We need a compact six-axis robot arm for shops that load small machines. It picks a part on one side, tips it over and puts it in a machine on the other, indoors and behind a guard. It has to carry 8 kg at the tool face, gripper included, with 901 mm of reach to the wrist centre. I want the base to turn at 250°/s or better, the wrist joints at 400°/s or better, and the tool to come back to the same spot within 0.05 mm. It should swing at least 200° either way from straight ahead, so it can work behind itself. If the power goes, every joint must hold where it is.

Cells are tight, so no more than 260 mm wide anywhere, and no more than 60 kg, because customers lift it in with a small hoist. It bolts down with four M12 on a 160 mm square. The tool face is ISO 9409-1-31.5-4-M5. Our controller stays in its own cabinet and supplies 200 V and 24 V. Customers also want 15 signal wires, a network line, a force-sensor line and two 6 mm air lines brought out on the forearm. No cable may hang outside the arm, they snag.

We'd sell about 800 a year. It's a mid-priced product: cost matters, but not ahead of accuracy. We're a machine builder working in small series. There's money for some modest tooling, but none for big permanent moulds for the heavy structure, and fitters will build each arm at a bench with hand tools.

---

**What the load asks of each joint**

The worst case for the shoulder is the arm stretched out level. I set the axes so that reach comes out right: J2 lies 100 mm ahead of J1, the upper arm is 400, and the forearm is 400 along and 30 up. Reach is 100 + 400 + √(400² + 30²) = 901 mm to the wrist centre. The tool face is 80 further.

- J2: the payload gives 8 × 9.81 × 0.881 = 69 N m. The links beyond it add about 95 N m, estimated from 11 kg at 0.25 m, 5 at 0.40, 5 at 0.65 and 2 at 0.82. Total: 164 N m.
- J3: the payload gives 8 × 9.81 × 0.481 = 38 N m, and forearm and wrist about 20 more.
- J4 and J5: 8 × 9.81 × 0.08 = 6.3 N m with the load at the tool face.

**Keeping the arm under 260 mm wide, with its cables inside**

| Choice | Taken | Rejected |
|---|---|---|
| J2 motor | Beside the joint, across the shoulder, with a belt | In line with the reducer: it would start 58 mm from the middle and run 141 further. With 114 on the other side that is 313 mm |
| J2, J3, J5 support | Fork: reducer on one side, bearing on a trunnion on the other | One-sided: the reducer's bearing takes every side load alone |
| Gearing | Strain wave | Planetary: 3 arc minutes of play is 0.77 mm at 881 mm |
| J6 motor | In the forearm, with belt and mitre gears | In the wrist: a 102 mm motor behind a reducer seated at 45 would run 57 past the J5 axis, through J5's own reducer |
| Structure | Sand-cast aluminium | Iron, at 2.7 times the density: the 60 kg limit breaks once the castings exceed about 4 kg, and they do |

The shoulder measures 2 × (92 + 22) = 228 mm over its covers. The fork at J2 and J3 also gives the cables a way across the joint: both trunnions are hollow, 42 and 32 mm in the bore.

**Six drives**

Each joint has a servo motor with absolute encoder and 24 V brake, a toothed belt and a strain wave reducer. The continuous figure is motor torque × ratio × 0.7 for losses.

| Axis | Motor | Overall ratio | Needed to hold | Motor gives | Peak allowed | Top speed |
|---|---|---|---|---|---|---|
| J1 | 1,000 W | 101 | no gravity load | 225 N m | 395 N m | 294°/s |
| J2 | 1,000 W | 100 | 164 N m | 223 | 395 | 300°/s |
| J3 | 400 W | 100 | 58 | 89 | 178 | 360°/s |
| J4 | 100 W | 80 | about 7 | 18 | 53 | 450°/s |
| J5 | 100 W | 80 | about 7 | 18 | 37 | 450°/s |
| J6 | 100 W | 50 | load on axis: none | 11 | 23 | 720°/s |

I rate J1 at 153 N m, below its reducer's average limit of 217, and J2 at that limit, 53 above its load. A 750 W motor at J2 would give 2.39 × 100 × 0.7 = 167 N m. Its 3 N m in hand would be used up once the load's centre lies about 40 mm ahead of the tool face, as it will with most grippers. The belt step of 32:40 at J2 matters too: at 80:1 alone the motor would give 3.18 × 80 × 0.7 = 178 N m, only 14 above the load. J4 and J5, rated at 16.6 N m, reach their limit first, with the load's centre (16.6 − 7) / 78.5 = 0.12 m ahead of the face. No motor passes 6,000 rpm when its own axis moves alone.

Each reducer has a crossed roller output bearing. The fast shafts run in ball bearings preloaded by wave washers. Where one leaves its grease, it passes a shaft seal.

**A bowed upper arm in three castings**

The upper arm is hub, waist and fork, joined at two flat seams. The hub can then enter the shoulder's fork on its own, and the rest follows. The waist is the slimmest section, about 112 by 106 round a bore of 88. Taken as an ellipse, its second moment is 4.4 million mm⁴, so J2's peak of 395 N m gives about 5 MPa. Even tripled at a notch, that is well below the 50 or so that sand-cast A356 bears in fatigue. Strength doesn't govern; room for screws and cables, and castable walls, do.

**Stops**

J2 lands on urethane buffers 2° beyond its range, with 395 / 0.070 = 5.6 kN on the rear one. J3 lands on pads 1° beyond, with 178 / 0.069 = 2.6 kN. For J1 the base has three M12 holes for an optional stop screw. J4 to J6 rely on the controller.

**A harness that twists on the axes**

The bundle rises through J1, crosses J2 and J3 through the trunnions, and passes J4. At J1 and J4 the input shafts are hollow and spin fast, so plastic sleeves stand between them and the cables. The J1 sleeve is 29 mm at its narrowest, for a bundle of 27. Above it the bundle passes about 3 mm under the brake of the J2 motor. Slack cores can rub there, so it needs a guard, which isn't in the model yet. Ties on every link from base to forearm give J1 to J4 some 300 to 400 mm each to twist. J1's 240° is then 600 to 800° a metre, so those lengths are loose, greased cores, not jacketed cable.

All lines enter at the base's rear plate. The user's lines end on the forearm in a 15-pin hood, two air elbows and two panel sockets. A lithium cell in the base keeps the encoders' turn counts, and a gyro board in the upper arm lets the controller damp vibration. On the cell's board a converter makes 5 V for encoders and gyro board, from a 24 V line that a stop leaves live.

**Making 800 a year without large moulds**

| Pieces | Material | Process | What it asks of the shape |
|---|---|---|---|
| Nine link castings, base to wrist body | A356 | Sand cast, milled, painted | 1° draft, 2 to 3 mm stock, cored rooms |
| Wrist nose, pulleys | 6061 | Turned; teeth milled | Round steps, a rim on one side of the belt |
| Carriers, trunnions, shafts | C45 | Turned; shaft seats ground | Seats in steps |
| Tool flange | Stainless 303 | Turned, drilled | Pilot 40 h8, 6 mm free |
| Centre cover, air manifold | 6061 | Sawn from section or bar | One constant profile |
| Covers | ABS V0 | Moulded, painted | 2 to 2.5 mm walls, 2° draft |
| Cable sleeves | Acetal | Moulded | Tapered bore |
| Motor plates | S235 | Laser cut, tapped | Slots for belt tension |
| Lids, connector plate, bars, brackets | DC01 | Laser cut; brackets bent | Flat blanks |
| Gaskets | CR rubber | Die cut | Outline of their cover |
| Two boards | FR4 | Etched, soldered | Screw holes |

Moulds are spent only on covers and sleeves. One forearm cover serves both sides, turned over, and so does one shoulder cover. Motors, reducers, belts, bearings, seals, mitre gears and connectors are bought.

**Building it from the base up**

1. The J1 reducer and its shaft go into the base from above; pulley, motor and belt go in through the rear opening. The shoulder is lowered on.
2. Each link that turns in a fork gets its reducer on the bench, enters 1 mm clear of the reducer's pad and is set over. The trunnion then slides in from one side, and input shaft, carrier and pulley from the other.
3. The wrist is built on the bench with its pinion and J6 reducer. The second mitre gear turns into mesh as its trunnion goes in.
4. The harness is threaded from the base with its plugs on, then tied. Most covers go on last.

For service, the side covers expose the belts of J2, J3, J5 and J6, and an 18 mm port shows the J1 belt. The cell comes out with the base's top cover.

**Check against the brief**

| Target | Verdict |
|---|---|
| 8 kg at the tool face | Met by the sums with the load's centre up to 120 mm ahead of the face; to be tested, as J2's 53 N m in hand rest on estimated link masses |
| 901 mm reach | Met: 901 |
| Base 250°/s, wrist 400°/s | Met: 294; 450, 450 and 720 |
| Repeat within 0.05 mm | To be tested |
| ±200° at the base | Met: ±240°; the cores' twisting life is to be tested |
| Holds without power | A brake on every motor; holding torque to be tested |
| 260 mm wide | Met: 228 |
| 60 kg | Met: 53 |
| Floor bolts, tool face | Met: four 13.5 mm holes for M12 on a 160 mm square; four M5 on a 31.5 mm circle, with a 40 h8 pilot |
| User lines, no outside cable | Met: 15-pin hood, a socket each for network and force sensor, two 6 mm air elbows; all are fed from inside the links |
| 200 V and 24 V supply | Met: motors, brakes and lamp run on them, and a converter in the base makes 5 V for encoders and gyro board; the controller has to leave its 24 V line live in a stop, which the buyer hasn't confirmed yet |
| Mid-range cost, modest tooling | Not costed: quotes are needed for the bought parts, the patterns of nine castings and seven moulds |
| Bench and hand tools | Screws, and press fits of about 0.01 mm for a hand-lever press; a first build has to show that these suffice |

Weak spots still open:

- The J6 motor also follows J5. With both at top speed in the unfavourable direction it would need 6,075 rpm, so the controller must trim J6 slightly, to 711°/s. Whether it can is a question for the buyer.
- At peak torque a wave washer can give, and let its shaft shift by up to an estimated 0.5 mm. Stiffer washers, or a bearing held both ways, have to be worked out before release.
- The forearm's cheeks are 4.5 mm thick, which is thin for sand casting. The foundry must prove them with a trial casting, or they must be made thicker.

**Stops too weak**

The model that follows doesn't have this change yet, and it holds up the release:

- The stops are laid out for the drives' peak torque (what buffers, pads and ribs can take is still to be calculated), not for a crash at full speed, so that need is missed. Stronger ones for J1 to J3, which halt the loaded arm from top speed, have to be worked out and tested; they may cost J2 and J3 some range, while J1's stays optional, since any fixed stop there would keep the base from turning 200° both ways.

design.py (build123d, millimetres) builds the pieces and their assembly, and ends with product, the parts list, where each made piece names the folder of its shop programs. Its other words: bodies: what moves as one, the first standing still; joins: how the copies of a body hold; joints: a tree, each at 0 in the pose drawn; couples: gears, screws, belts and cables; cables: drawn only; order: each copy with the way it comes from, and how far; show: about six seconds of the product at work; stands: false if it is held, hung or bolted down; mounted: what a wall, door or bench holds; yearly: how many are made in a year; spec: the ratings, loads, sizes and flows of such a product; drives: what moves each axis; tools: tool points with their payload. Part 1 of 5:

FILE: design.py
"""Six-axis industrial arm: 8 kg payload, 901 mm reach, every joint driven by servo motor, toothed belt and strain wave reducer."""

import functools
import math
from collections import defaultdict, namedtuple

from build123d import *


X, Y, Z = Vector(1, 0, 0), Vector(0, 1, 0), Vector(0, 0, 1)
ORIGIN = Vector(0, 0, 0)
ON_FLOOR = (Align.CENTER, Align.CENTER, Align.MIN)
HANGING = (Align.CENTER, Align.CENTER, Align.MAX)
NEAR, FAR = -1, 1  # the belts of J2, J3 and J5 lie at -y, the harness at +y

# ---------------------------------------------------------------- Axes

J2_OFFSET, J2_HEIGHT, UPPER_ARM, J4_OFFSET, FOREARM, WRIST = 100, 472, 400, 30, 400, 80
J2 = Vector(-J2_OFFSET, 0, J2_HEIGHT)
J3 = J2 + Z * UPPER_ARM
J5 = J3 + Z * J4_OFFSET - X * FOREARM
TOOL_POINT = J5 - X * WRIST
SEAM_GAP = 2  # between links that turn on each other

# ---------------------------------------------------------------- Shop sizes

DRAFT, WALL, STOCK, CAST_FILLET = 1, 6, 2, 3  # sand castings
LEAD_IN, EDGE = 0.5, 0.4  # chamfers on milled seats and on turned pieces
PILOT_PLAY, SHAFT_PLAY, GEAR_PLAY, HUB_GRIP = 0.05, 0.03, 0.01, 0.01
# Only one ring of a bearing is pressed. Fast bearings have C3 clearance, on k5 shafts in H7 housings; support bearings sit in N7 on trunnions of g6.
JOURNAL_GRIP, HOUSING_PLAY, SUPPORT_GRIP, TRUNNION_PLAY = 0.008, 0.01, 0.01, 0.015
BEARING_FLOAT = 0.3  # between a support bearing and its trunnion's shoulder
SPRING_GAP, SPRING_PRESS = 1.2, 0.2  # a wave washer preloads each pair of fast bearings: fitted height, and how far its crests are drawn into each face
SEAL_GAP, TRACK_PLAY = 0.5, 0.05  # a shaft seal stands off its bearing, which passes over the seal's track
CLAMP_GAP = 0.3  # a shaft ends short of the pulley that its end screw clamps
DRILL_POINT = 118
DOWEL_D, DOWEL_LENGTH, DOWEL_HOLE, NOSE_DOWEL = 4, 10, 5.5, (3, 8)
DOWEL_FLOAT = 0.2  # each way: of two dowels one enters a slot along their line, and both do where a pilot centres the piece
PITCH = {3: 0.5, 4: 0.7, 5: 0.8, 6: 1.0, 8: 1.25, 12: 1.75}
TAP_DRILL = {3: 2.5, 4: 3.3, 5: 4.2, 6: 5.0, 8: 6.8, 12: 10.2}
CLEARANCE = {3: 3.4, 4: 4.5, 5: 5.5, 6: 6.6, 12: 13.5}
CAP_HEAD = {3: (5.5, 2.5), 4: (7, 3), 5: (8.5, 4), 6: (10, 5)}  # across, key
BUTTON_HEAD = {3: (5.7, 1.65, 2), 4: (7.6, 2.2, 2.5), 5: (9.5, 2.75, 3), 6: (10.5, 3.3, 4)}  # across, high, key
SET_KEY = {3: 1.5, 4: 2, 5: 2.5, 6: 3}
WASHER = {3: (3.2, 7, 0.5), 4: (4.3, 9, 0.8), 5: (5.3, 10, 1)}
END_WASHER = {3: (3.2, 12, 1), 5: (5.5, 18, 2), 6: (6.6, 22, 2)}

# ---------------------------------------------------------------- Bought units, to catalogue sizes

Bearing = namedtuple("Bearing", "name bore od width grams")
B686, B688, B6801 = Bearing("686", 6, 13, 5, 3), Bearing("688", 8, 16, 5, 4), Bearing("6801", 12, 21, 5, 6)
B6900, B6901, B6902 = Bearing("6900", 10, 22, 6, 10), Bearing("6901", 12, 24, 6, 11), Bearing("6902", 15, 28, 7, 16)
B6002, B6004 = Bearing("6002", 15, 32, 9, 30), Bearing("6004", 20, 42, 12, 69)
B6806, B6808 = Bearing("6806", 30, 42, 7, 26), Bearing("6808", 40, 52, 7, 33)
B6809, B6810 = Bearing("6809", 45, 58, 7, 40), Bearing("6810", 50, 65, 7, 52)
INPUT_SEAL = {B6801: (12, 22, 4), B6901: (12, 22, 4), B6002: (15, 24, 5), B6004: (20, 30, 5), B6806: (30, 37, 4), B6809: (45, 52, 4)}  # beside that bearing
CIRCLIP, CIRCLIP_GROOVE = 1, (22, 1.1)  # DIN 472 for a bore of 21

# Wave washers, by their bearing's outside diameter. Each holds its shaft against the thrust of wave generator or mitre gear.
Spring = namedtuple("Spring", "strip waves free turns", defaults=(1,))
SPRINGS = {16: Spring(0.22, 3, 1.6, turns=3), 21: Spring(0.3, 3, 1.8), 24: Spring(0.4, 3, 1.8),
           32: Spring(0.7, 3, 1.8), 42: Spring(0.8, 3, 2.1), 58: Spring(0.7, 4, 2.3)}

# Hat-type strain wave units. z = 0 is the flexspline's brim, and the circular spline's face lies at z = length.
Reducer = namedtuple("Reducer", "size ratio od ring spline length outer_pcd outer_count inner_pcd inner_count screw pilot recess cup cord grams")
SIZE_32 = Reducer(32, 80, 142, 28, 110, 42, 132, 12, 100, 12, 5, 88, 5, 80, 1.5, 2940)
SIZE_32_HOLLOW = SIZE_32._replace(grams=3100)
SIZE_25 = Reducer(25, 80, 110, 24, 85, 34, 102, 12, 77, 12, 4, 66, 5, 61, 1.5, 1310)
SIZE_20_HOLLOW = Reducer(20, 50, 90, 20, 70, 29, 84, 12, 62, 12, 3, 52, 2, 49, 1.5, 890)
SIZE_17 = Reducer(17, 80, 80, 18.5, 60, 26.5, 74, 12, 52, 12, 3, 44, 5, 42, 1, 580)
J1_BORE, J4_BORE = 36, 25  # of the hollow input shafts
PILOT_DEPTH = 2
# The cup-type unit of J6: a flat size 17 gear in a housing that its supplier makes to order. z = 0 is its mounting face.
CUP_OD, CUP_LENGTH, CUP_PCD, CUP_PILOT, CUP_BORE, CUP_RATIO = 60, 20, 54, 45, 42, 50
CUP_OUTPUT_D, CUP_OUTPUT_Z, CUP_OUTPUT_PCD, CUP_FLOOR = 31, 23, 13, 11

# Latching plugs at the harness's ends. No blade enters a socket of another voltage.
Plug = namedtuple("Plug", "name bought size height blade grams")
POWER_PLUG = Plug("Power plug", "keyed servo plug, 250 V 25 A", (22, 16), 12, (17, 11), 14)
MOTOR_PLUG = Plug("Motor plug", "keyed servo plug, 250 V 7.5 A", (12, 10), 8, (8, 6), 4)
ENCODER_PLUG = Plug("Encoder plug", "keyed signal plug, 7 pins, 30 V 1 A", (12, 7), 7, (9, 3), 2)
HOOD_PLUG = Plug("Hood plug", "keyed signal plug, 15 pins, 30 V 1 A", (14, 7), 8, (11, 4), 2)
LEAD_PLUG = Plug("Lead plug", "keyed signal plug, 8 pins, 30 V 1 A", (7.5, 6), 8, (5, 3), 1)
PLUG_IN = 4

# Servo motors with keyed shafts. z = 0 is the flange face; the sockets and the key look along +x. Keys: side, length.
Motor = namedtuple("Motor", "watts torque side flange case brake encoder pilot pcd screw holes shaft shaft_length key plug grams")
MOTOR_1000 = Motor(1000, 3.18, 80, 7, 80, 33, 28, 70, 90, 5, 4, 19, 35, (6, 28), POWER_PLUG, 3500)
MOTOR_400 = Motor(400, 1.27, 60, 6, 61, 29, 27, 50, 70, 4, 4, 14, 30, (5, 16), MOTOR_PLUG, 1500)
MOTOR_100 = Motor(100, 0.32, 40, 6, 46, 27, 29, 30, 46, 4, 2, 8, 25, (3, 18), MOTOR_PLUG, 650)
MOTOR_KEY_AT = 4

# Toothed pulleys. z = 0 is the middle of the belt; rim and hub lie at -z.
# A motor's pulley has a key and two set screws in its hub; a hollow shaft's has two set screws on two flats;
# a solid shaft's has a key, and an end screw clamps it against the shaft's shoulder.
Tooth = namedtuple("Tooth", "pitch cord groove depth flank tip back")
HTD_5M, HTD_3M = Tooth(5, 0.57, 3.2, 2.2, 6, 0.48, 1.7), Tooth(3, 0.38, 1.82, 1.28, 9, 0.26, 1.2)
Pulley = namedtuple("Pulley", "name tooth count belt bore hub key flat set_screw end_screw recess", defaults=(None, 0, None, None, 0))
PULLEY_LARGE = Pulley("Pulley 32-5M", HTD_5M, 32, 15, MOTOR_1000.shaft, (40, 7.5), MOTOR_1000.key, set_screw=(5, 8))
PULLEY_MEDIUM = Pulley("Pulley 24-5M", HTD_5M, 24, 9, MOTOR_400.shaft, (30, 6), MOTOR_400.key, set_screw=(4, 6))
PULLEY_SMALL = Pulley("Pulley 25-3M", HTD_3M, 25, 6, MOTOR_100.shaft, (20, 5), MOTOR_100.key, set_screw=(3, 4))
PULLEY_J1 = Pulley("Pulley 40-5M", HTD_5M, 40, 15, 44, (58, 7.5), flat=1, set_screw=(5, 8))
PULLEY_J4 = Pulley("Pulley 39-3M", HTD_3M, 39, 6, 29, (38, 5), flat=0.5, set_screw=(3, 5))
PULLEY_J2 = Pulley("J2 pulley", HTD_5M, 40, 15, 15, (26, 2), (5, 16), end_screw=(6, 12))
PULLEY_J3 = Pulley("J3 pulley", HTD_5M, 30, 9, 12, (22, 2), (4, 12), end_screw=(5, 10))
PULLEY_WRIST = Pulley("Wrist pulley", HTD_3M, 25, 6, 8, (16, 1.5), (2, 6), end_screw=(3, 8), recess=2.5)
PULLEY_RIM, RIM_HEIGHT, BELT_PLAY, TIP_STOCK = 1.5, 2, 1, 0.15
SET_SCREWS = (X, -Y)

# ---------------------------------------------------------------- Joints in forks: half-widths and bearings

# half: the inner link; seat: the reducer's brim; wall: behind it; gap: inside the cheeks; floor and pad: in the cheeks' trays;
# rim: under the covers; flange: of carrier and trunnion; belt: the belt's middle; boss: carries the inner bearing into the flexspline.
Fork = namedtuple("Fork", "name reducer half seat wall gap floor pad rim flange belt boss inner outer support trunnion_pcd trunnion_screw key pulley")
FORK_2 = Fork("J2", SIZE_32, 57, 16, 10, 60, 66, 68, 92, 5, 89, 0, B6902, B6004, B6810, 67, 4, (5, 25), PULLEY_J2)
FORK_3 = Fork("J3", SIZE_25, 62, 30, 8, 65, 70.5, 72, 86, 4, 88, 0, B6900, B6002, B6808, 56, 4, (4, 20), PULLEY_J3)
FORK_5 = Fork("J5", SIZE_17, 39.5, 14, 4.5, 41.5, 46, 47, 53, 3, 58, 8, B686, B6901, B6808, 52, 3, (2, 8), PULLEY_WRIST)
SIDE_STEP = 1  # a link enters its fork so far clear of the circular spline's pad
SHOULDER_STEP = 4  # a shoulder's diameter differs by this from the bearing ring that it locates

# ---------------------------------------------------------------- Base

DRUM_R, BASE_HEIGHT = 90, 248
FOOT, FOOT_HEIGHT, FOOT_CORNER, FLOOR_BOLTS = 200, 20, 8, 160
BOX_STEP, BOX_REAR, BOX_TOP, BOX_BOTTOM = 115, 216, 233, 8
BOX_HALF, BASE_WALL = 87, 10
NOTCH_FLOOR, NOTCH_MOUTH = (68, 90, 84), (89, 118, 132)  # y, rear end, top
BAR_AT, BAR_SIZE, BAR_HALF, BAR_HOLES = (9.5, 149.5), (102, 22, 3), 93, 80
PORT_Z, PORT_PAD, PORT_HALF, PORT_SIDE, PORT_SCREWS = 181, 36, 93, 32, 23  # for a look at the J1 belt
FOOT_PADS, FOOT_PAD, FOOT_EARTH, BOLT_SEAT = 68, (40, 16), 66, (22, 19.3)  # reference pads on the far side; width and height of a floor bolt's seat
# An M12 cap screw in one of these holes meets the shoulder's lug, limits J1 and bears 3.9 kN at peak torque.
J1_STOP_R, J1_STOP_ANGLES, EYE_BOLTS = 101, (-40, 0, 40), [(103, -72), (103, 72)]
J1_SEAT, DECK, J1_BELT = 202, 14, 177
J1_SPAN, J1_LEDGE, LEDGE_GAP = 160, 161, 46
# Cable ties lash the harness to each link from base to forearm, so that each joint twists some 300 to 400 mm of its own.
Tie = namedtuple("Tie", "bundle post at flat", defaults=(0,))
BASE_TIE, BRACKET_TIE, FORK_TIE = Tie(13.5, 5, 85), Tie(12.3, 0.75, 9, 8), Tie(12.3, 4, 12.5)
ELBOW_TIE, FOREARM_TIE, TIE_WIDTH = Tie(11.7, 3.5, 27), Tie(8, 4, 202.5), 4.8
EARTH_AT = Vector(187, 65, 155)  # on the end of the motor's ledge
BOTTOM_OPENING, BOTTOM_RECESS, BOTTOM_DEPTH, BOTTOM_PCD = 140, 168, 6, 154
TOP_AT, TOP_SIZE, TOP_OPENING = 164, (94, 164), (70, 138)
TOP_SCREWS = [(x, y) for x in (-42, 42) for y in (-76, 0, 76)]
REAR_AT, REAR_SIZE, REAR_OPENING = 120, (170, 220), (144, 196)
REAR_SCREWS = [(y, z) for y in (-79, 79) for z in (-102, -34, 34, 102)] + [(y, z) for y in (-26, 26) for z in (-104.5, 104.5)]
PLATE, THIN_PLATE = 2, 1.5
GASKET, GASKET_SQUEEZED = 1, 0.8

# ---------------------------------------------------------------- Shoulder

SHOULDER_AT = Vector(0, 0, BASE_HEIGHT + SEAM_GAP)
J2_SPAN, SHOULDER_LEAN, SHOULDER_R, SHOULDER_WAIST, WAIST_R = 150, 34.5, 74.5, 60, 60
# The turret's floor is dished down to the carrier's pad, over a boss
TURRET_TOP, TURRET_FLOOR, TURRET_PAD, TURRET_BOSS = 112, 12, 8, 134
BLOCK_FRONT, BLOCK_REAR, BLOCK_BOTTOM, BLOCK_PEAK, BLOCK_HALF = 53, 93, 27, (47, 153), 76
BLOCK_HOLES, BLOCK_PAD, BLOCK_RECESS = [(60.5, 41), (60.5, 50)], 1.5, (73, 62, 83)
CABLE_FLOOR = 67.5  # the far cheek lies in the drag, and is thick enough to feed its pad and posts
LUG = [(-107, 1.5), (-80, 1.5), (-80, 52), (-88, 52), (-106, 16)]
CENTRE_FEET, CENTRE_SCREWS, CENTRE_FOOT, CENTRE_WIDTH = (-77, 82), (-71, 77), 5, 116
# 2 degrees beyond the range the waist lands on the turret's buffer, or the hub's buffer on the centre cover
J2_STOPS, WAIST_LANDING, WAIST_SLOPE = (-160, 67), Vector(-54.2, 0, 97), 3.7
# Side covers: the outline is a band round circles (x, y, radius; hollow where the radius is negative), x toward the motor.
Cheek = namedtuple("Cheek", "circles screws height edge")
SHOULDER_CHEEK = Cheek(
    [(0, 0, SHOULDER_R), (J2_SPAN / 2, -SHOULDER_WAIST - WAIST_R, -WAIST_R), (J2_SPAN, 0, SHOULDER_R), (J2_SPAN / 2, SHOULDER_WAIST + WAIST_R, -WAIST_R)],
    [(x, y) for x in (0, J2_SPAN) for y in (-68, 68)], 22, 17)
COVER_WALL, COVER_DRAFT, SMALL_WALL = 2.5, 2, 2
SEAT_FILLET = 0.4  # round a screw's seat, clear of its head; other inside corners are rounded with half the wall

# ---------------------------------------------------------------- Upper arm, built square to its two seams

ARM_LEAN = 8.5
HUB_R, HUB_SEAM = 75.5, Vector(6.5, 0, 87)
ARM_DEPTH, ARM_FULL = 120, 7
ARM_WIDTH = 110
WAIST_TOP = Vector(-12, 0, 76)
# Rows: height, middle, depth, width, and how full the section is (2 is an ellipse, 7 nearly square).
NECK_ROWS = [(24, 0.5, 138, ARM_WIDTH, ARM_FULL), (48, 4, 131, ARM_WIDTH, ARM_FULL), (72, 6.5, 122, ARM_WIDTH, ARM_FULL),
             (HUB_SEAM.Z + STOCK, HUB_SEAM.X, ARM_DEPTH, ARM_WIDTH, ARM_FULL)]
WAIST_ROWS = [(-STOCK, 0, ARM_DEPTH, ARM_WIDTH, ARM_FULL), (14, -2, 118, 109, 5.3), (30, -5, 114, 107, 3), (46, -7, 112, 106, 2.5),
              (62, -9.5, 115, 107, 3.2), (WAIST_TOP.Z + STOCK, WAIST_TOP.X, ARM_DEPTH + 0.5, ARM_WIDTH + 0.5, ARM_FULL + 1.5)]
SEAM_SCREWS, SEAM_FLANGE, SEAM_DOWELS = [(x, y) for x in (-43, 43) for y in (-46, 46)], 10, 50
WAIST_BORE, WAIST_OPENING, WAIST_PCD, WAIST_HARNESS = 88, 56, 74, 13
BUFFER_AT, BUFFER_D, BUFFER_HEIGHT, J2_STOP_HOLE = Vector(66, 0, 70), 21, 7, (56, 66)
J3_SPAN, FORK_LEAN, FORK_TOP_R, FORK_LOW_R = 155, 8.2, 58, 61
BRIDGE_RISE, BRIDGE_FLAT, BRIDGE_SLOPE = 51, 39.5, 33
ARM_CHEEK = Cheek([(0, 0, FORK_TOP_R), (90, -204, -150), (J3_SPAN, 0, FORK_LOW_R)], [(0, -52), (0, 52), (146, -54.5), (146, 54.5)], 20, 10)
GYRO_AT, GYRO_SIZE, GYRO_HOLES, GYRO_POST, GYRO_PLUG = (68, 38), (48, 22), 40, 76, 12
GYRO_SCREWS = [(s * GYRO_HOLES / 2, 0) for s in (-1, 1)]

# ---------------------------------------------------------------- Elbow and forearm tube

TUBE_R, ELBOW_HUB_R, BELLY_Z, ELBOW_FRONT = 60, 59.5, 2, -97
TUBE_HALF = 52
ELBOW_REAR, ELBOW_SLOPE, DOME_R, DOME_EDGE = 59, 10.7, 97.5, 12
ELBOW_SCREWS = [(-25, 68), (25, 68), (-25, -58), (25, -58)]
ARC_R, ARC_ANGLES = 75, (132, 205)
# 1 degree beyond the range an end of the elbow's arc lands on a pad, on a rib of the fork's near cheek: 2.6 kN at peak torque.
J3_STOPS, RIB_R, RIB_HALF, STOP_PAD = (-62, 203), 62.5, 54, (13, 10, 4)
J3_STOP_HOLE, J3_STOP_SCREWS, STOP_SCREW_SEAT = (-40, 55), [(-51, 44), (-63, -19)], 59  # for an optional stop; two screws plug its spare holes
LAMP_X, LAMP_D, LAMP_HEIGHT, LAMP_THREAD, CROWN_Z = 15, 15, 9, 8, 90.5
LAMP_SEAT = 83.5  # under the lamp's nut
CROWN_RIBS, RIB_Z = (-30, -6), 92
CROWN_HOLES = [(x, y) for x in CROWN_RIBS for y in (-9, 9)]  # for a camera plate
J4_SEAT, J4_WALL, J4_BOSS, J4_BELT, J4_MOTOR, J4_ASIDE, J4_SPAN = -73, 10, 13, -46.5, -29, 3, 38.4
J4_DROP = math.sqrt(J4_SPAN**2 - J4_ASIDE**2)
LOOP_Y, LOOP_REAR = 34, 74  # the harness runs back beside the J4 motor and turns under the dome
TUBE_AT = J3 + Vector(ELBOW_FRONT - SEAM_GAP, 0, J4_OFFSET)
TUBE_LENGTH, DIP_AT, DIP_R, DIP_DEPTH = 89, -58, 80, 5.5
TUBE_WALL, TUBE_END, TUBE_OPENING, TUBE_DOWELS = 20, 10, 70, 45
TUBE_SCREWS = [(y, z) for y in (-33, 33) for z in (-26, 26)]

# ---------------------------------------------------------------- Forearm and wrist, from the wrist centre

FOREARM_REAR = TUBE_AT.X - TUBE_LENGTH - J5.X
FORK_R, ROOT_HALF, STEP_X, RAMP_X, RAMP_SIDE, PANEL_HALF = 46, 52, 109, 41, 5, 35
FOREARM_SCREWS = [(-41, 0, 180), (0, 41.5, 90), (0, -41.5, -90), (83.5, 41.5, 90), (83.5, -41.5, -90), (203, 47, 90), (203, -47, -90)]
COVER_LOW, COVER_HIGH, COVER_BEVEL = 12, 26, (188, 22)  # the bevel clears the upper arm at the J3 stop: start, angle
PANEL_FILLET, WALL_FILLET, NOTCH_FILLET = 4, 1.5, 0.8  # inside the cover: round its raised panel, along its side wall, and behind the screw notches
THROAT, ROOT_WALL, ROOT_OPENING = 86, 9, 52
THROAT_HALF = 34  # above it the throat slopes at 45 degrees, and clears a tool of 72 across at both ends of J5
J5_SPAN, MOTOR_DROP = 127.5, 21
J5_MOTOR_X = math.sqrt(J5_SPAN**2 - MOTOR_DROP**2)
LID_AT, LID_Z, LID_SIZE, LID_OPENING, LID_SCREWS = 159, 53.5, (98, 78), (74, 56), (86, 68)
AIR_AT, HOOD_AT, HOOD_SIZE, HOOD_SCREWS = (135, 15), 190, (30, 36, 14), 46
SCOOP_SOCKET = (22, 18)
WRIST_R, WRIST_FRONT, NOSE_D, NOSE_SEAT, NOSE_END = 45, 40, 66, 45, 29
CHAMBER_D, GREASE_AT, GREASE_SIZE, GREASE_SCREWS = 56, (-20, 6), (36, 28), (27, 18)
GREASE_PORT, GREASE_PORT_AT = 10, [(4, 4)]
SEAL = (40, 47, 4)
# Tool face: ISO 9409-1-31.5-4-M5. Its 40 h8 pilot stands 6 out of the nose
FLANGE_D, FLANGE_PCD, FLANGE_RECESS, FLANGE_RECESS_DEPTH, FLANGE_PIN = 40, 31.5, 20, 8, 5
# Bought spiral mitre gears, hardened and ground, measured from the cones' apex: 6.3 m/s at 6,000 rpm, 0.66 N m at peak.
GEAR_MODULE, GEAR_TEETH, GEAR_FACE, GEAR_ADDENDUM, GEAR_BACKLASH, PRESSURE_ANGLE, SPIRAL_ANGLE = 1, 20, 5, 0.85, 0.06, 20, 35
GEAR_HUB, GEAR_FLOOR, GEAR_SCREW_AT, GEAR_END, GEAR_BORE, GEAR_KEY, GEAR_SCREW = 16, 8, 16, 21, 6, (2, 8), (3, 4)
SHIM = (GEAR_BORE, 12, 0.5)  # DIN 988, chosen to set the mesh
PINION_SHOULDER = 30


# ================================================================ Sketch and solid helpers

def polar(radius, degrees):
    return Vector(radius * math.cos(math.radians(degrees)), radius * math.sin(math.radians(degrees)))


def ring(pcd, count, start=None):
    """A bolt circle, by default half a step off the x axis."""
    start = 180 / count if start is None else start
    return [tuple(polar(pcd / 2, start + 360 * k / count))[:2] for k in range(count)]


def corners(length, width, at=(0, 0)):
    return [(at[0] + sx * length / 2, at[1] + sy * width / 2) for sx, sy in ((-1, -1), (1, -1), (1, 1), (-1, 1))]


def on(frame, points, z=0):
    """Points (x, y) at height z of a frame."""
    return [(frame * Pos(p[0], p[1], z)).position for p in points]


def way(frame, direction):
    return (frame * Pos(direction)).position - frame.position


def frame_at(origin, x_dir, z_dir):
    return Plane(origin=origin, x_dir=x_dir, z_dir=z_dir).location


CENTRE = [(0, 0)]
PLAN = Location()
SIDE = frame_at(ORIGIN, X, -Y)  # (x, z), seen from the near side
END = frame_at(ORIGIN, Y, X)  # (y, z), seen from behind
FLIP = Rot(180, 0, 0)


def band_edges(circles, grow=0):
    """Arcs and lines, in turn, of a band laid anticlockwise round circles (x, y, radius)."""
    circles = [(Vector(x, y), r + grow) for x, y, r in circles]
    pairs = list(zip(circles, circles[1:] + circles[:1]))
    normals = [math.degrees(math.atan2((b - a).Y, (b - a).X) - math.acos((ra - rb) / (b - a).length)) for (a, ra), (b, rb) in pairs]
    edges = []
    for k, ((a, ra), (b, rb)) in enumerate(pairs):
        before, after = normals[k - 1], normals[k]
        turn = (after - before) % 360 if ra > 0 else -((before - after) % 360)
        edges.append(Edge.make_three_point_arc(*(a + polar(ra, before + turn * t) for t in (0, 0.5, 1))))
        edges.append(Edge.make_line(a + polar(ra, after), b + polar(rb, after)))
    return edges


def band(circles, grow=0):
    return Face(Wire(band_edges(circles, grow)))


def outline(points):
    """A polygon (x, y), its corners rounded where a radius follows."""
    with BuildSketch() as sketch:
        Polygon(*(p[:2] for p in points), align=None)
        for p in points:
            if len(p) > 2:
                fillet(sketch.vertices().sort_by_distance((*p[:2], 0))[0], p[2])
    face = sketch.sketch.face()
    return face if face.normal_at().Z > 0 else -face


def both_halves(points):
    """An outline that is mirrored about the x axis."""
    return outline(points + [(p[0], -p[1], *p[2:]) for p in reversed(points)])


def oblong(x0, x1, y0, y1, radius=None):
    return outline([(x, y, radius) if radius else (x, y) for x, y in ((x0, y0), (x1, y0), (x1, y1), (x0, y1))])


def centred(size, radius=None, at=(0, 0)):
    return oblong(at[0] - size[0] / 2, at[0] + size[0] / 2, at[1] - size[1] / 2, at[1] + size[1] / 2, radius)


def disc(radius, at=(0, 0)):
    return Face(Wire.make_circle(radius, Plane(origin=(at[0], at[1], 0))))


def prism(face, start, end, frame=PLAN, taper=0, edge=0, edges=0):
    """A face extruded from one height of a frame to another. It narrows by taper; edge rounds its far end, edges both."""
    face = Pos(0, 0, start) * (face if end > start else -face)
    reach = Z * (end - start)
    solid = Solid.extrude_taper(face, reach, taper) if taper else Solid.extrude(face, reach)
    if edge or edges:
        heights = (start, end) if edges else (end,)
        rims = [e for e in solid.edges() if any(abs((e @ 0).Z - h) + abs((e @ 0.5).Z - h) < 1e-3 for h in heights)]
        solid = solid.fillet(edge or edges, rims)
    return frame * solid


def drafted(face, half, frame=SIDE, taper=DRAFT, edge=0):
    """A pattern's body: the face lies in the parting, and both halves narrow away from it."""
    upper = prism(face, 0, half, taper=taper, edge=edge)
    return frame * upper.fuse(upper.mirror(Plane.XY))


def grown(half):
    """What the draft adds in the parting to an outline given at that half-width."""
    return half * math.tan(math.radians(DRAFT))


def limb(rows):
    """A loft through superelliptic sections of the upper arm, drafted from y = 0."""
    wires = []
    for z, x, depth, width, full in rows:
        half = []
        for k in range(25):
            c, s, _ = polar(1, 7.5 * k)
            reach = (abs(c) ** full + abs(s) ** full) ** (-1 / full)
            y = width / 2 * s * reach
            half.append((x + (depth / 2 - 1.3 * grown(y)) * c * reach, y))
        wires.append(Wire([Edge.make_spline([(u, side * y, z) for u, y in half[::side]], parameters=list(range(25))) for side in (FAR, NEAR)]))
    return Solid.make_loft(wires)


# ================================================================ Machined features
# Each is named once here; the piece subtracts it, and the piece's programs cut it. "out" points toward the spindle.

Cut = namedtuple("Cut", "kind name points out d depth size cored through turn", defaults=(0, 0, None, 0, False, 0))


def faced(name, points, out, size, stock=STOCK):
    """An open face through the point."""
    return Cut("face", name, points, out, depth=stock, size=size)


def pocketed(name, points, out, size, radius, height, turn=0):
    """A pocket with its floor at the point."""
    return Cut("pocket", name, points, out, 2 * radius, height, size, turn=turn)


def spotted(name, points, out, d, height=STOCK, cored=0):
    """A round face or counterbore with its floor at the point."""
    return Cut("spot", name, points, out, d, height, cored=cored)


def ringed(name, points, out, d, boss, height=STOCK):
    """A round face about a boss that stays."""
    return Cut("ring", name, points, out, d, height, cored=boss)


def back_faced(name, points, out, d, bore):
    """A round face behind a bore, reached through it."""
    return Cut("back", name, points, out, d, 2 * STOCK, cored=bore)


def seated(name, points, out, d, depth, cored=0, through=False):
    """A finely bored seat with its lead-in at the point."""
    return Cut("seat", name, points, out, d, depth, cored=cored, through=through)


def back_chamfered(name, points, out, d, size=2 * LEAD_IN):
    """The lead-in at a bore's far end, reached through it."""
    return Cut("bevel", name, points, out, d, size)


def line_bored(name, points, out, d, depth, cored):
    """A seat that is roughed from its own side, and finished from the other through the bore that it lines up with."""
    return [Cut("rough", name, points, out, d, depth, cored=cored, through=True), Cut("finish", f"{name}, in line", [p - out * depth for p in points], -out, d, depth + 1)]


def bossed_seat(name, points, out, d, depth, cored, boss, height):
    """A seat whose floor is a ring about a boss of that diameter and height. Its wall is milled to size, so that the boss stays."""
    return [Cut("rough", name, points, out, d, depth - height, cored=cored), ringed(name, [p - out * depth for p in points], out, d - 0.5, boss, height),
            Cut("finish", name, points, out, d, depth, cored=boss)]


def drilled(name, points, out, d, depth):
    return Cut("drill", name, points, out, d, depth, through=True)


def tapped(name, points, out, thread, depth, through=False):
    return Cut("tap", name, points, out, thread, depth, through=through)


def reamed(name, points, out, d, depth):
    return Cut("ream", name, points, out, d, depth)


def slotted(name, points, out, d, depth, along):
    """A slot that holds a dowel by its flanks and leaves it room along a direction."""
    return Cut("slot", name, points, out, d, depth, turn=across(out).get_signed_angle(along, out))


def hole_and_slot(name, points, out):
    """Takes two dowels whatever their distance scatters by."""
    first, second = points
    return [reamed(f"{name} hole", [first], out, DOWEL_D, DOWEL_HOLE), slotted(f"{name} slot", [second], out, DOWEL_D, DOWEL_HOLE, second - first)]


def dowel_slot(d):
    return band([(s * DOWEL_FLOAT, 0, d / 2) for s in (-1, 1)])


def pilot_hole(cut):
    """Diameter and full depth of the drill that goes ahead of a tap, reamer or slot mill."""
    if cut.kind in ("ream", "slot"):
        return round(cut.d - 0.2, 1), cut.depth + 1
    if cut.kind == "tap":
        return TAP_DRILL[cut.d], cut.depth + (3.6 if cut.through else 2.5) * PITCH[cut.d]
    return cut.d, cut.depth + 0.3


def across(out):
    """The direction along which a face's or pocket's first size lies, unless it is turned."""
    return X if abs(out.X) < 1e-6 else Y


def lengthwise(cut):
    return across(cut.out).rotate(Axis(ORIGIN, cut.out), cut.turn)


def cutter(cut):
    """The room that a cut clears, about its point."""
    r, depth = cut.d / 2, cut.depth
    if cut.kind in ("face", "pocket"):
        ends = [(0, s * (cut.size[1] / 2 - r), r) for s in (-1, 1)]
        return prism(band(ends) if cut.d == cut.size[0] else centred(cut.size, r), 0, depth + 0.5)
    if cut.kind == "slot":
        drill, length = pilot_hole(cut)
        return prism(dowel_slot(cut.d), -depth, 0.5).fuse(cutter(cut._replace(kind="drill", d=drill, depth=length - 0.3)))
    if cut.kind == "spot":
        side = [(0, 0), (r, 0), (r, depth + 0.5), (0, depth + 0.5)]
    elif cut.kind == "ring":
        side = [(cut.cored / 2, 0), (r, 0), (r, depth + 0.5), (cut.cored / 2, depth + 0.5)]
    elif cut.kind == "back":
        side = [(0, -depth), (r, -depth), (r, 0), (0, 0)]
    elif cut.kind == "finish":
        side = [(cut.cored / 2, -depth), (r, -depth), (r, 0), (cut.cored / 2, 0)]
    elif cut.kind == "bevel":
        side = [(0, -0.1), (r + depth + 0.1, -0.1), (r - 0.1, depth + 0.1), (0, depth + 0.1)]
    elif cut.kind in ("seat", "rough"):
        side = [(0, -depth), (r, -depth), (r, -LEAD_IN), (r + LEAD_IN + 0.1, 0.1), (0, 0.1)]
    else:
        drill, length = pilot_hole(cut)
        side = [(0, -length - drill / 2 / math.tan(math.radians(DRILL_POINT / 2))), (drill / 2, -length)]
        if cut.kind != "drill":
            depth += 2 * PITCH[cut.d] * cut.through
            side += [(drill / 2, -depth), (r, -depth)]
        side += [(r, 0.5), (0, 0.5)]
    return Solid.revolve(SIDE * outline(side), 360, Axis.Z)


def machine(cuts):
    """Takes the cuts out of the part that is being built."""
    for cut in cuts:
        tool = cutter(cut)
        add([frame_at(p, lengthwise(cut), cut.out) * tool for p in cut.points], mode=Mode.SUBTRACT, clean=False)


# grooves, for O-rings outside: (diameter of the floor, z where it starts); circlip: z where its groove starts in the bore
Turned = namedtuple("Turned", "outside inside grooves circlip", defaults=((), (), None))
RADIAL_CORD, GROOVE_WIDTH, GROOVE_DEPTH, GROOVE_LAND = 1.5, 2, 1.2, 1.5


def stepped(start, steps, hollow=False):
    """A turned contour (diameter, z) from steps (diameter, z where it ends), every open edge chamfered."""
    sign, points = (-1 if hollow else 1), []
    for k, (d, end) in enumerate(steps):
        before = sign * (d - steps[k - 1][0]) if k else math.inf
        after = sign * (d - steps[k + 1][0]) if k + 1 < len(steps) else math.inf
        points += [(d - sign * 2 * EDGE, start), (d, start + EDGE)] if before > 4 * EDGE else [(d, start + EDGE * (0 < before))]
        points += [(d, end - EDGE), (d - sign * 2 * EDGE, end)] if after > 4 * EDGE else [(d, end - EDGE * (0 < after))]
        start = end
    return points


def half_section(turned):
    inside = turned.inside or [(0, turned.outside[0][1]), (0, turned.outside[-1][1])]
    return SIDE * outline([(d / 2, z) for d, z in [*turned.outside, *reversed(inside)]])


# ================================================================ Frames of links, joints and motors

ARM = Pos(J2) * Rot(0, ARM_LEAN, 0)
ARM_FORK = Pos(J3) * Rot(0, ARM_LEAN, 0)
FORK_SEAM = (ARM_FORK.inverse() * ARM * Pos(HUB_SEAM + WAIST_TOP)).position
UPRIGHT = Rot(0, -ARM_LEAN, 0) * SIDE
WAIST_AXIS = WAIST_TOP.X / 2
SHOULDER_TRAY = Pos(J2 - SHOULDER_AT) * SIDE * Rot(0, 0, SHOULDER_LEAN - 90)
FORK_TRAY = SIDE * Rot(0, 0, ARM_LEAN + FORK_LEAN - 90)
ELBOW_BACK = Rot(0, -ELBOW_SLOPE, 0) * END * Pos(0, 0, ELBOW_REAR)

# Motor plates, in the motor's frame within its link. slots: the screws that set the belt
Mount = namedtuple("Mount", "name motor frame thickness slots screw slide corners")
MOUNT_1 = Mount("J1 motor plate", MOTOR_1000, frame_at((J1_SPAN, 0, J1_LEDGE), -X, Z), 5, corners(40, 110), 5, 0, corners(70, 114))
MOUNT_2 = Mount("J2 motor plate", MOTOR_1000, frame_at(on(SHOULDER_TRAY, [(J2_SPAN, 0)], FORK_2.pad)[0], X, -Y), 5, [(0, -52), (0, 52), (-52, 0)], 5,
                90 + SHOULDER_LEAN, [(0, -57), (36, -36), (36, 36), (0, 57), (-36, 36), (-57, 0), (-36, -36)])
MOUNT_3 = Mount("J3 motor plate", MOTOR_400, FORK_TRAY * Pos(J3_SPAN, 0, FORK_3.pad) * Rot(0, 0, -90 - BRIDGE_SLOPE), 4, [(46, -15), (0, 41), (-41, -12)], 4,
                90 + BRIDGE_SLOPE, [(27, -28), (48, -16), (28, 27), (0, 44), (-27, 27), (-44, -13), (-27, -28)])
MOUNT_4 = Mount("J4 motor plate", MOTOR_100, frame_at((J4_MOTOR, J4_ASIDE, J4_OFFSET - J4_DROP), -Z, -X), 4, [(-10, -27), (-55, -27), (-66, 14)], 3,
                0, [(16, 15), (-68, 15), (-58, -27), (-8, -27), (16, -16)])
MOUNT_5 = Mount("Wrist motor plate", MOTOR_100, frame_at((J5_MOTOR_X, -FORK_5.pad, -MOTOR_DROP), X, -Y), 4, [(-30, 5), (35, -12), (35, 12)], 3,
                0, [(-16, -16), (37, -14), (37, 13), (16, 16), (-16, 14), (-32, 5)])
SLOT_TRAVEL, PLATE_CORNER = 3, 6


def slot_points(mount, z=0):
    return on(mount.frame, mount.slots, z)


def pad_radius(mount):
    return 1.4 * mount.screw


def motor_window(mount, start, end):
    """The opening that the motor passes with its plugs."""
    half = mount.motor.side / 2
    return prism(oblong(-half - 3, half + mount.motor.plug.height, -half - 3, half + 3, 9), start, end, mount.frame)


# ================================================================ What the three forks and their inner links share

def tray(fork, frame, circles, screws, boss, side, pads):
    """The room under a side cover, less screw bosses and pads (point, radius, height)."""
    z = -side
    with BuildPart() as room:
        add(prism(band(circles, -min(WALL, boss)), z * (fork.rim + 2 * STOCK), z * fork.floor, frame, edge=CAST_FILLET - 1))
        add([prism(disc(boss, p), 0, z * 2 * fork.rim, frame) for p in screws], mode=Mode.SUBTRACT)
        add([prism(disc(r, (p.X, p.Z)), 0, z * (height + STOCK), SIDE) for p, r, height in pads], mode=Mode.SUBTRACT)
    return room.part


def trunnion_flange(fork):
    return fork.trunnion_pcd + 2.5 * fork.trunnion_screw


def axis_pad(fork, centre, side):
    return centre, (fork.reducer.spline if side == NEAR else trunnion_flange(fork)) / 2, fork.pad


def plate_pads(fork, mount, turn=PLAN):
    return [((turn * Pos(p)).position, pad_radius(mount), fork.pad) for p in slot_points(mount)]


def fork_gap(fork, face, frame):
    """The room between the cheeks, less the pad for the circular spline, whose ramp leads the link in; with both cored bores."""
    pad = fork.seat + fork.reducer.length
    with BuildPart() as room:
        add(prism(face, -fork.gap, fork.gap, frame))
        add(prism(disc(fork.reducer.spline / 2 + fork.floor - pad), fork.floor, pad - STOCK, frame, taper=45), mode=Mode.SUBTRACT)
        add(prism(disc(fork.reducer.pilot / 2 - STOCK), 0, fork.rim, frame))
        add(prism(disc((fork.support.bore + SHOULDER_STEP) / 2 - STOCK), 0, -fork.rim, frame))
    return room.part


def cheek_cuts(fork, frame):
    """Seats of carrier and trunnion in the cheeks, bored in line."""
    unit = fork.reducer
    face = fork.seat + unit.length
    bore = fork.support.bore + SHOULDER_STEP
    return [
        spotted("carrier pad", on(frame, CENTRE, fork.pad), -Y, unit.spline + 2, cored=unit.pilot - 2 * STOCK),
        seated("carrier bore", on(frame, CENTRE, fork.pad), -Y, unit.pilot, fork.pad - face + 3, unit.pilot - 2 * STOCK, through=True),
        back_faced("circular spline face", on(frame, CENTRE, face), -Y, unit.spline + 2, unit.pilot),
        drilled("circular spline screws", on(frame, ring(unit.inner_pcd, unit.inner_count), fork.pad), -Y, CLEARANCE[unit.screw], fork.pad - face),
        spotted("trunnion pad", on(frame, CENTRE, -fork.pad), Y, trunnion_flange(fork) + 2, cored=bore - 2 * STOCK),
        *line_bored("trunnion bore", on(frame, CENTRE, -fork.pad), Y, bore, fork.pad - fork.gap + 1, bore - 2 * STOCK),
        tapped("trunnion screws", on(frame, ring(fork.trunnion_pcd, 4), -fork.pad), Y, fork.trunnion_screw, fork.pad - fork.gap, through=True),
    ]


def rim_cuts(fork, frame, screws, thread, middle, size):
    cuts = []
    for side in (FAR, NEAR):
        cuts.append(faced("cover rim", [middle + Y * side * fork.rim], Y * side, size))
        cuts.append(tapped("cover screws", on(frame, screws, -side * fork.rim), Y * side, thread, 2 * thread + 1))
    return cuts


def plate_cuts(mount, depth, turn=PLAN):
    points, out = [(turn * Pos(p)).position for p in slot_points(mount)], way(turn * mount.frame, Z)
    return [spotted("motor plate pads", points, out, math.ceil(2 * pad_radius(mount) + 1)), tapped("motor plate screws", points, out, mount.screw, depth, through=True)]


def inner_link_room(fork, radius):
    """The cored recess for the reducer, and the room between its wall and the support bearing's."""
    with BuildPart() as room:
        add(prism(disc(fork.reducer.od / 2 - STOCK), fork.half + 2 * STOCK, fork.seat + STOCK, SIDE))
        add(prism(disc(radius), fork.seat - fork.wall, fork.support.width + 4 - fork.half, SIDE, edges=CAST_FILLET))
        add(prism(disc((fork.support.od - SHOULDER_STEP) / 2), 0, -fork.half - 2 * STOCK, SIDE))
    return room.part


def bearing_boss(fork):
    """Keeps the inner bearing's seat blind, so that no grease gets behind the wall."""
    return prism(disc(fork.inner.od / 2 + 5), fork.seat + fork.boss + STOCK, fork.seat + fork.boss - fork.inner.width - 3.5, SIDE)


def inner_link_cuts(fork, size, thread_depth, frame=SIDE, through=False):
    unit, top = fork.reducer, fork.seat + fork.boss
    recess = "reducer recess", on(SIDE, CENTRE, fork.half), -Y, unit.od, fork.half - fork.seat, unit.od - 2 * STOCK
    return [
        faced("reducer side", on(SIDE, CENTRE, fork.half), -Y, (size, size)),
        *(bossed_seat(*recess, fork.inner.od + 7, fork.boss) if fork.boss else [seated(*recess)]),
        seated("input bearing", on(SIDE, CENTRE, top), -Y, housing(fork.inner), fork.inner.width),
        spotted("behind the input bearing", on(SIDE, CENTRE, top - fork.inner.width - 0.5), -Y, outer_shoulder(fork.inner), 0.5),
        tapped("flexspline screws", on(frame, ring(unit.outer_pcd, unit.outer_count), fork.seat), -Y, unit.screw, thread_depth, through),
        faced("trunnion side", on(SIDE, CENTRE, -fork.half), Y, (size, size)),
        seated("support bearing", on(SIDE, CENTRE, -fork.half), Y, fork.support.od - SUPPORT_GRIP, fork.support.width, fork.support.od - SHOULDER_STEP),
    ]


def shaft_way(bearing):
    return bearing.bore + 3


def hollow_shaft_cuts(bearing, frame, wall):
    """The way of a hollow input shaft through a wall, with the seats of its bearing and, behind that, of its seal."""
    (_, seal, width), out, hole = INPUT_SEAL[bearing], way(frame, Z), shaft_way(bearing)
    return [spotted("way of the input shaft", on(frame, CENTRE, -wall - 1), out, hole, wall + 1, hole - 2 * STOCK),
            seated("hollow shaft's bearing", on(frame, CENTRE), out, housing(bearing), bearing.width, hole),
            seated("input seal", on(frame, CENTRE, -bearing.width), out, seal, SEAL_GAP + width, hole)]


def behind_seal(bearing):
    """From a bearing's open face to the floor of the seal behind it."""
    return bearing.width + SEAL_GAP + INPUT_SEAL[bearing][2]


def journal(bearing):
    return bearing.bore + JOURNAL_GRIP


def housing(bearing):
    return bearing.od + HOUSING_PLAY


def outer_shoulder(bearing):
    return bearing.od - min(SHOULDER_STEP, round((bearing.od - bearing.bore) / 4))


def inner_shoulder(bearing):
    return bearing.bore + min(SHOULDER_STEP, round((bearing.od - bearing.bore) / 4))


def pulley_half(pulley):
    return pulley.belt / 2 + BELT_PLAY


def hub_end(pulley):
    return -pulley_half(pulley) - PULLEY_RIM - pulley.hub[1]


def hub_middle(pulley):
    return hub_end(pulley) + pulley.hub[1] / 2


# ================================================================ Castings: a skin with machining stock, a cored room, and cuts

@functools.cache
def base_skin():
    rear, step = BOX_REAR + 3, BOX_STEP + 3
    side_view = [(0, BOX_BOTTOM - 1), (rear, BOX_BOTTOM - 1), (rear, BOX_TOP + 3), (step, BOX_TOP + 3), (step, BASE_HEIGHT + 3), (0, BASE_HEIGHT + 3)]
    with BuildPart() as skin:
        add(drafted(outline(side_view), BOX_HALF, edge=CAST_FILLET))
        for side in (NEAR, FAR):  # notches over the rear floor bolts
            loft([SIDE * Pos(0, 0, side * y) * oblong(-20, x, -20, z, 5) for y, x, z in (NOTCH_FLOOR, NOTCH_MOUTH)], ruled=True, mode=Mode.SUBTRACT)
        add(prism(disc(DRUM_R), 0, BASE_HEIGHT + STOCK))
        foot = drafted(oblong(-FOOT / 2, FOOT / 2, -STOCK - 1, FOOT_HEIGHT + 1.5), FOOT / 2 + 1)
        seats = [prism(oblong(x - BOLT_SEAT[0] / 2, x + BOLT_SEAT[0] / 2, BOLT_SEAT[1], 30), side * (NOTCH_FLOOR[0] + 1), side * FOOT, SIDE, taper=-DRAFT)
                 for x in (-FLOOR_BOLTS / 2, FLOOR_BOLTS / 2) for side in (NEAR, FAR)]
        add(foot.cut(*seats) & prism(centred((FOOT + 1, FOOT), FOOT_CORNER), -10, 30))
        add([prism(centred(FOOT_PAD, 2, (s * FOOT_PADS, FOOT_PAD[1] / 2 + 1.5)), 2 - FOOT / 2, -FOOT / 2 - 1 - STOCK, SIDE, taper=3) for s in (-1, 1)])
        add(prism(disc(DRUM_R + 4), FOOT_HEIGHT - 1, FOOT_HEIGHT + 5, taper=38))
        for side in (NEAR, FAR):
            add(prism(Pos(BAR_AT) * bar_outline(0.8), side * 72, side * (BAR_HALF + STOCK), SIDE, taper=3.5))
        add(prism(centred((PORT_PAD + 1, PORT_PAD + 1), 5, (0, PORT_Z)), -82, -PORT_HALF - STOCK, SIDE, taper=3))
    return skin.part


@functools.cache
def base_room():
    inside, deck = BOX_HALF - BASE_WALL, J1_SEAT - DECK
    floor, rear = BOX_BOTTOM + WALL, BOX_REAR - 9
    with BuildPart() as room:
        add(prism(oblong(30, rear, -inside, inside, 8), floor, BOX_TOP - 8, edges=CAST_FILLET))
        add(prism(disc(SIZE_32.od / 2 + 8), deck, BASE_HEIGHT), mode=Mode.SUBTRACT)
        for side in (NEAR, FAR):
            loft([SIDE * Pos(0, 0, side * (y - BASE_WALL)) * oblong(-20, x + 3, -20, z + 2, 8) for y, x, z in (NOTCH_FLOOR, NOTCH_MOUTH)], ruled=True, mode=Mode.SUBTRACT)
            add(prism(centred((58, 60), 6, (J1_SPAN, side * (LEDGE_GAP + 30))), J1_LEDGE - 1 - BASE_WALL, J1_LEDGE - 1), mode=Mode.SUBTRACT)
        add([prism(disc(pad_radius(MOUNT_1), (p.X, p.Y)), J1_LEDGE - 5, J1_LEDGE + STOCK) for p in slot_points(MOUNT_1)], mode=Mode.SUBTRACT)
        add(prism(disc(DRUM_R - BASE_WALL - 1), floor + 4, deck, edges=CAST_FILLET))
        post, low, high = -BASE_TIE.bundle - BASE_TIE.post, BASE_TIE.at - 11, BASE_TIE.at + 13
        rib = oblong(-DRUM_R, post, low, high) - oblong(post - 15, post - 3, low + 8, high - 5)
        add([prism(rib.face(), -4, 4, SIDE), prism(disc(BASE_TIE.post, (post, 0)), low, high)], mode=Mode.SUBTRACT)
        add(prism(disc(BOTTOM_OPENING / 2), -2 * STOCK, 30))
        add(prism(disc(shaft_way(B6809) / 2 - STOCK), deck - 5, BASE_HEIGHT))
        add(prism(disc(SIZE_32.od / 2 - STOCK), J1_SEAT + STOCK, BASE_HEIGHT + 2 * STOCK))
        add(prism(disc(DRUM_R - WALL - 1), J1_SEAT + 12, BASE_HEIGHT - 7, edges=CAST_FILLET) & prism(oblong(-100, 22, -100, 100), 0, 300))
        add(prism(centred(TOP_OPENING, 8, (TOP_AT, 0)), BOX_TOP - 20, BOX_TOP + 2 * STOCK))
        add(prism(centred(REAR_OPENING, 8, (0, REAR_AT)), rear - 10, BOX_REAR + 2 * STOCK, END))
    return room.part


def bar_outline(grow=0):
    return band([(s * (BAR_SIZE[0] - BAR_SIZE[1]) / 2, 0, BAR_SIZE[1] / 2) for s in (-1, 1)], grow)


BAR_SCREWS = [(s * BAR_HOLES / 2, 0) for s in (-1, 1)]
BAR_FACES = [frame_at((BAR_AT[0], side * BAR_HALF, BAR_AT[1]), X, Y * side) for side in (NEAR, FAR)]
REAR_FACE = frame_at((BOX_REAR, 0, REAR_AT), Y, X)
PORT_FACE = frame_at((0, PORT_HALF, PORT_Z), X, Y)

BASE_CUTS = [
    faced("mounting face", [ORIGIN], -Z, (FOOT + 4, FOOT + 4), 3),
    spotted("bottom cover recess", [Z * BOTTOM_DEPTH], -Z, BOTTOM_RECESS, BOTTOM_DEPTH, BOTTOM_OPENING),
    tapped("bottom cover screws", on(PLAN, ring(BOTTOM_PCD, 4), BOTTOM_DEPTH), -Z, 4, 12, through=True),
    # Mounting face: four M12 on a square of 160, and two dowels of 8 H7
    drilled("floor bolts", on(PLAN, corners(FLOOR_BOLTS, FLOOR_BOLTS)), -Z, CLEARANCE[12], FOOT_HEIGHT + 1),
    back_chamfered("floor bolts", on(PLAN, corners(FLOOR_BOLTS, FLOOR_BOLTS), BOLT_SEAT[1]), -Z, CLEARANCE[12], LEAD_IN),
    reamed("floor dowels", on(PLAN, [(-FLOOR_BOLTS / 2, y) for y in (-55, 55)]), -Z, 8, 10),
    pocketed("step", [Vector(BOX_STEP + 12, 0, BOX_TOP + 3)], Z, (24, 2 * BOX_HALF + 26), 10.5, BASE_HEIGHT - BOX_TOP),
    pocketed("top cover seat", [Vector(BOX_STEP + 56, 0, BOX_TOP)], Z, (112, 2 * BOX_HALF + 26), 10.5, 3),
    faced("top face", [Vector((BOX_STEP - DRUM_R) / 2, 0, BASE_HEIGHT)], Z, (BOX_STEP + DRUM_R + 4, 2 * DRUM_R + 4), 3),
    seated("reducer recess", [Z * BASE_HEIGHT], Z, SIZE_32.od, BASE_HEIGHT - J1_SEAT, SIZE_32.od - 2 * STOCK),
    *hollow_shaft_cuts(B6809, Pos(0, 0, J1_SEAT), DECK),
    tapped("flexspline screws", on(PLAN, ring(SIZE_32.outer_pcd, SIZE_32.outer_count), J1_SEAT), Z, SIZE_32.screw, DECK, through=True),
    *plate_cuts(MOUNT_1, BASE_WALL + 1),
    tapped("top cover screws", on(Pos(TOP_AT, 0), TOP_SCREWS, BOX_TOP), Z, 4, 12, through=True),
    tapped("adjustable J1 stop", [polar(J1_STOP_R, angle) + Z * BASE_HEIGHT for angle in J1_STOP_ANGLES], Z, 12, 14),
    tapped("eye bolts", on(PLAN, EYE_BOLTS, BASE_HEIGHT), Z, 8, 15),
    faced("rear face", on(REAR_FACE, CENTRE), X, (2 * BOX_HALF + 4, BOX_TOP + 4), 3),
    tapped("connector plate screws", on(REAR_FACE, REAR_SCREWS), X, 4, 8),
    spotted("earth point", [EARTH_AT], X, 12),
    tapped("earth screw", [EARTH_AT], X, 4, 9),
    *(faced("side bar seat", on(face, CENTRE), way(face, Z), (BAR_SIZE[0] + 4, BAR_SIZE[1] + 4)) for face in BAR_FACES),
    *(tapped("side bar screws", on(face, BAR_SCREWS), way(face, Z), 6, 11) for face in BAR_FACES),
    pocketed("port face", on(PORT_FACE, CENTRE), Y, (PORT_PAD + 20, PORT_PAD + 2), 6.5, STOCK),
    drilled("port", [Vector(0, PORT_HALF, J1_BELT + 1)], Y, 18, 15),
    tapped("port screws", on(PORT_FACE, corners(PORT_SCREWS, PORT_SCREWS)), Y, 3, 6),
    faced("reference pads", [Vector(0, FOOT / 2 + 1, FOOT_HEIGHT / 2)], Y, (FOOT, FOOT_HEIGHT)),
    tapped("outer earth screw", [Vector(FOOT_EARTH, FOOT / 2 + 1, FOOT_HEIGHT / 2)], Y, 5, 8),
]


def make_base():
    with BuildPart() as base:
        add(base_skin())
        add(base_room(), mode=Mode.SUBTRACT)
        machine(BASE_CUTS)
    return base.part


FRONT_BUFFER = Pos(J2 - SHOULDER_AT) * Rot(0, ARM_LEAN + J2_STOPS[0], 0) * Pos(WAIST_LANDING) * Rot(0, -WAIST_SLOPE, 0) * END * Pos(0, 0, -BUFFER_HEIGHT)


def buffer_boss():
    half, rear = BUFFER_D / 2 + 1, CENTRE_FEET[0] - 2
    seat = [(p.X, p.Z) for p in on(FRONT_BUFFER, [(0, -half), (0, half)])]
    return drafted(outline([*seat, (4 - DRUM_R, TURRET_TOP - 26), (rear, TURRET_TOP - 16), (rear, TURRET_TOP + 1)]), half + 1)


@functools.cache
def shoulder_skin():
    block_side = [(BLOCK_FRONT, BLOCK_BOTTOM), (BLOCK_REAR + 0.5, BLOCK_BOTTOM), (BLOCK_REAR + 0.5, TURRET_TOP + 1), BLOCK_PEAK, (30, 140), (BLOCK_FRONT, 90)]
    block_plan = [(0, -BLOCK_HALF), (68, -BLOCK_HALF), (98, -36), (98, 36), (68, BLOCK_HALF), (0, BLOCK_HALF)]
    with BuildPart() as skin:
        add(prism(disc(DRUM_R), -STOCK, TURRET_TOP))
        add(prism(disc(TURRET_BOSS / 2 + STOCK), J1_FACE - STOCK, 0))
        add(drafted(band(SHOULDER_CHEEK.circles, grown(FORK_2.rim)), FORK_2.rim + STOCK, SHOULDER_TRAY))
        add(drafted(outline(block_side), BLOCK_HALF + 2) & prism(outline(block_plan), 0, 200))
        add(drafted(outline(LUG), 12, taper=3, edge=CAST_FILLET))
        add(buffer_boss())
        for side in (NEAR, FAR):
            add(prism(band([(x, z, 6) for x, z in BLOCK_HOLES]), side * (BLOCK_HALF - 1), side * (BLOCK_HALF + BLOCK_PAD), SIDE, taper=10))
    return skin.part


J1_FACE = J1_SEAT + SIZE_32.length - SHOULDER_AT.Z
SADDLE_SCREWS, SADDLE_INSIDE, SADDLE_HEIGHT, SADDLE_WIDTH, SADDLE_LENGTH = 56, 34, 27.8, 14, 68  # cable brackets
SHOULDER_SADDLE = SHOULDER_TRAY * FLIP * Pos(68, 0, 79) * Rot(0, 0, 90)
FORK_SADDLE = FORK_TRAY * FLIP * Pos(70, 10, FORK_3.pad) * Rot(0, 0, 90)
GYRO = FORK_TRAY * Pos(*GYRO_AT) * FLIP * Pos(0, 0, GYRO_POST)


def pair(frame, distance):
    return on(frame, [(-distance / 2, 0), (distance / 2, 0)])


@functools.cache
def shoulder_room():
    centre, motor = J2 - SHOULDER_AT, MOUNT_2.frame.position
    between = outline([(x - centre.X, z - centre.Z) for x, z in
                       [(-180, 60), (-93, 60), (-93, 100), (-84, TURRET_TOP), (100, TURRET_TOP), (100, 125), (-70, 302), (-180, 302)]])
    with BuildPart() as room:
        add(prism(disc(DRUM_R - WALL - 1), TURRET_FLOOR, TURRET_TOP - 9, edges=CAST_FILLET))
        add(prism(disc(TURRET_BOSS / 2 + 2), TURRET_FLOOR, TURRET_PAD - 1, taper=65))
        add(prism(disc(SIZE_32.spline / 2), 0, TURRET_PAD + STOCK), mode=Mode.SUBTRACT)
        add(prism(disc(SHOULDER_R - WALL, (motor.X, motor.Z)) & oblong(-100, 100, 0, TURRET_TOP - 8), -70, 70, SIDE))
        add(prism(centred((300, 2 * FORK_2.gap - 4)), 0, 200), mode=Mode.INTERSECT)
        add(prism(disc(SIZE_32.pilot / 2 - STOCK), J1_FACE - 2 * STOCK, 20))
        add(prism(oblong(-60, 66, 3 - FORK_2.gap, FORK_2.gap - 3, 8), 90, TURRET_TOP + 5))
        add(fork_gap(FORK_2, between, Pos(centre) * SIDE))
        add(tray(FORK_2, SHOULDER_TRAY, SHOULDER_CHEEK.circles, SHOULDER_CHEEK.screws, 6.5, NEAR, [axis_pad(FORK_2, centre, NEAR), *plate_pads(FORK_2, MOUNT_2)]))
        posts = [(p, 5, p.Y) for p in pair(SHOULDER_SADDLE, SADDLE_SCREWS)]
        add(tray(FORK_2._replace(floor=CABLE_FLOOR), SHOULDER_TRAY, SHOULDER_CHEEK.circles, SHOULDER_CHEEK.screws, 6.5, FAR, [axis_pad(FORK_2, centre, FAR), *posts]))
        add(motor_window(MOUNT_2, 8, -2 * FORK_2.pad - 8))
        add(prism(oblong(motor.X - 18, motor.X + 32, motor.Z - 63, motor.Z, 20), -40, -FORK_2.pad - 6, SIDE))  # the harness's way
        add(buffer_boss(), mode=Mode.SUBTRACT)
    return room.part


CENTRE_HOLES = [(x, y) for x in CENTRE_SCREWS for y in (-22, 22)]
SHOULDER_CUTS = [
    faced("circular spline face", [Z * J1_FACE], -Z, (TURRET_BOSS + 10, TURRET_BOSS + 10)),
    ringed("underside", [ORIGIN], -Z, 2 * DRUM_R + 4, TURRET_BOSS, -J1_FACE),
    seated("J1 carrier bore", [Z * J1_FACE], -Z, SIZE_32.pilot, TURRET_PAD - J1_FACE + 3, SIZE_32.pilot - 2 * STOCK, through=True),
    back_faced("J1 carrier pad", [Z * TURRET_PAD], -Z, SIZE_32.spline + 2, SIZE_32.pilot),
    back_chamfered("J1 carrier bore", [Z * TURRET_PAD], -Z, SIZE_32.pilot),
    drilled("J1 screws", on(PLAN, ring(SIZE_32.inner_pcd, SIZE_32.inner_count), J1_FACE), -Z, CLEARANCE[SIZE_32.screw], TURRET_PAD - J1_FACE),
    *rim_cuts(FORK_2, SHOULDER_TRAY, SHOULDER_CHEEK.screws, 4, on(SHOULDER_TRAY, [(J2_SPAN / 2, 0)])[0], (240, 280)),
    *cheek_cuts(FORK_2, Pos(J2 - SHOULDER_AT) * SIDE),
    *plate_cuts(MOUNT_2, 10),
    spotted("cable bracket posts", pair(SHOULDER_SADDLE, SADDLE_SCREWS), Y, 14),
    tapped("cable bracket screws", pair(SHOULDER_SADDLE, SADDLE_SCREWS), Y, 4, 9),
    *(tapped("accessory holes", on(SIDE, BLOCK_HOLES, -side * (BLOCK_HALF + BLOCK_PAD)), Y * side, 4, 8) for side in (NEAR, FAR)),
    *(pocketed("side recess", [Vector(BLOCK_RECESS[0], side * BLOCK_RECESS[1], BLOCK_RECESS[2] + 30)], Y * side, (12, 60), 3.5, 15) for side in (NEAR, FAR)),
    tapped("centre cover screws", on(PLAN, CENTRE_HOLES, TURRET_TOP), Z, 4, 9, through=True),
]
BUFFER_HOLE = tapped("buffer stud", on(FRONT_BUFFER, CENTRE), way(FRONT_BUFFER, Z), 5, 16, through=True)


def make_shoulder():
    with BuildPart() as shoulder:
        add(shoulder_skin())
        add(shoulder_room(), mode=Mode.SUBTRACT)
        machine([*SHOULDER_CUTS, BUFFER_HOLE])
    return shoulder.part


@functools.cache
def arm_hub_skin():
    with BuildPart() as skin:
        add(drafted(disc(HUB_R), FORK_2.half + STOCK, SIDE * Rot(0, 0, -90)))
        add(limb(NECK_ROWS))
    return skin.part
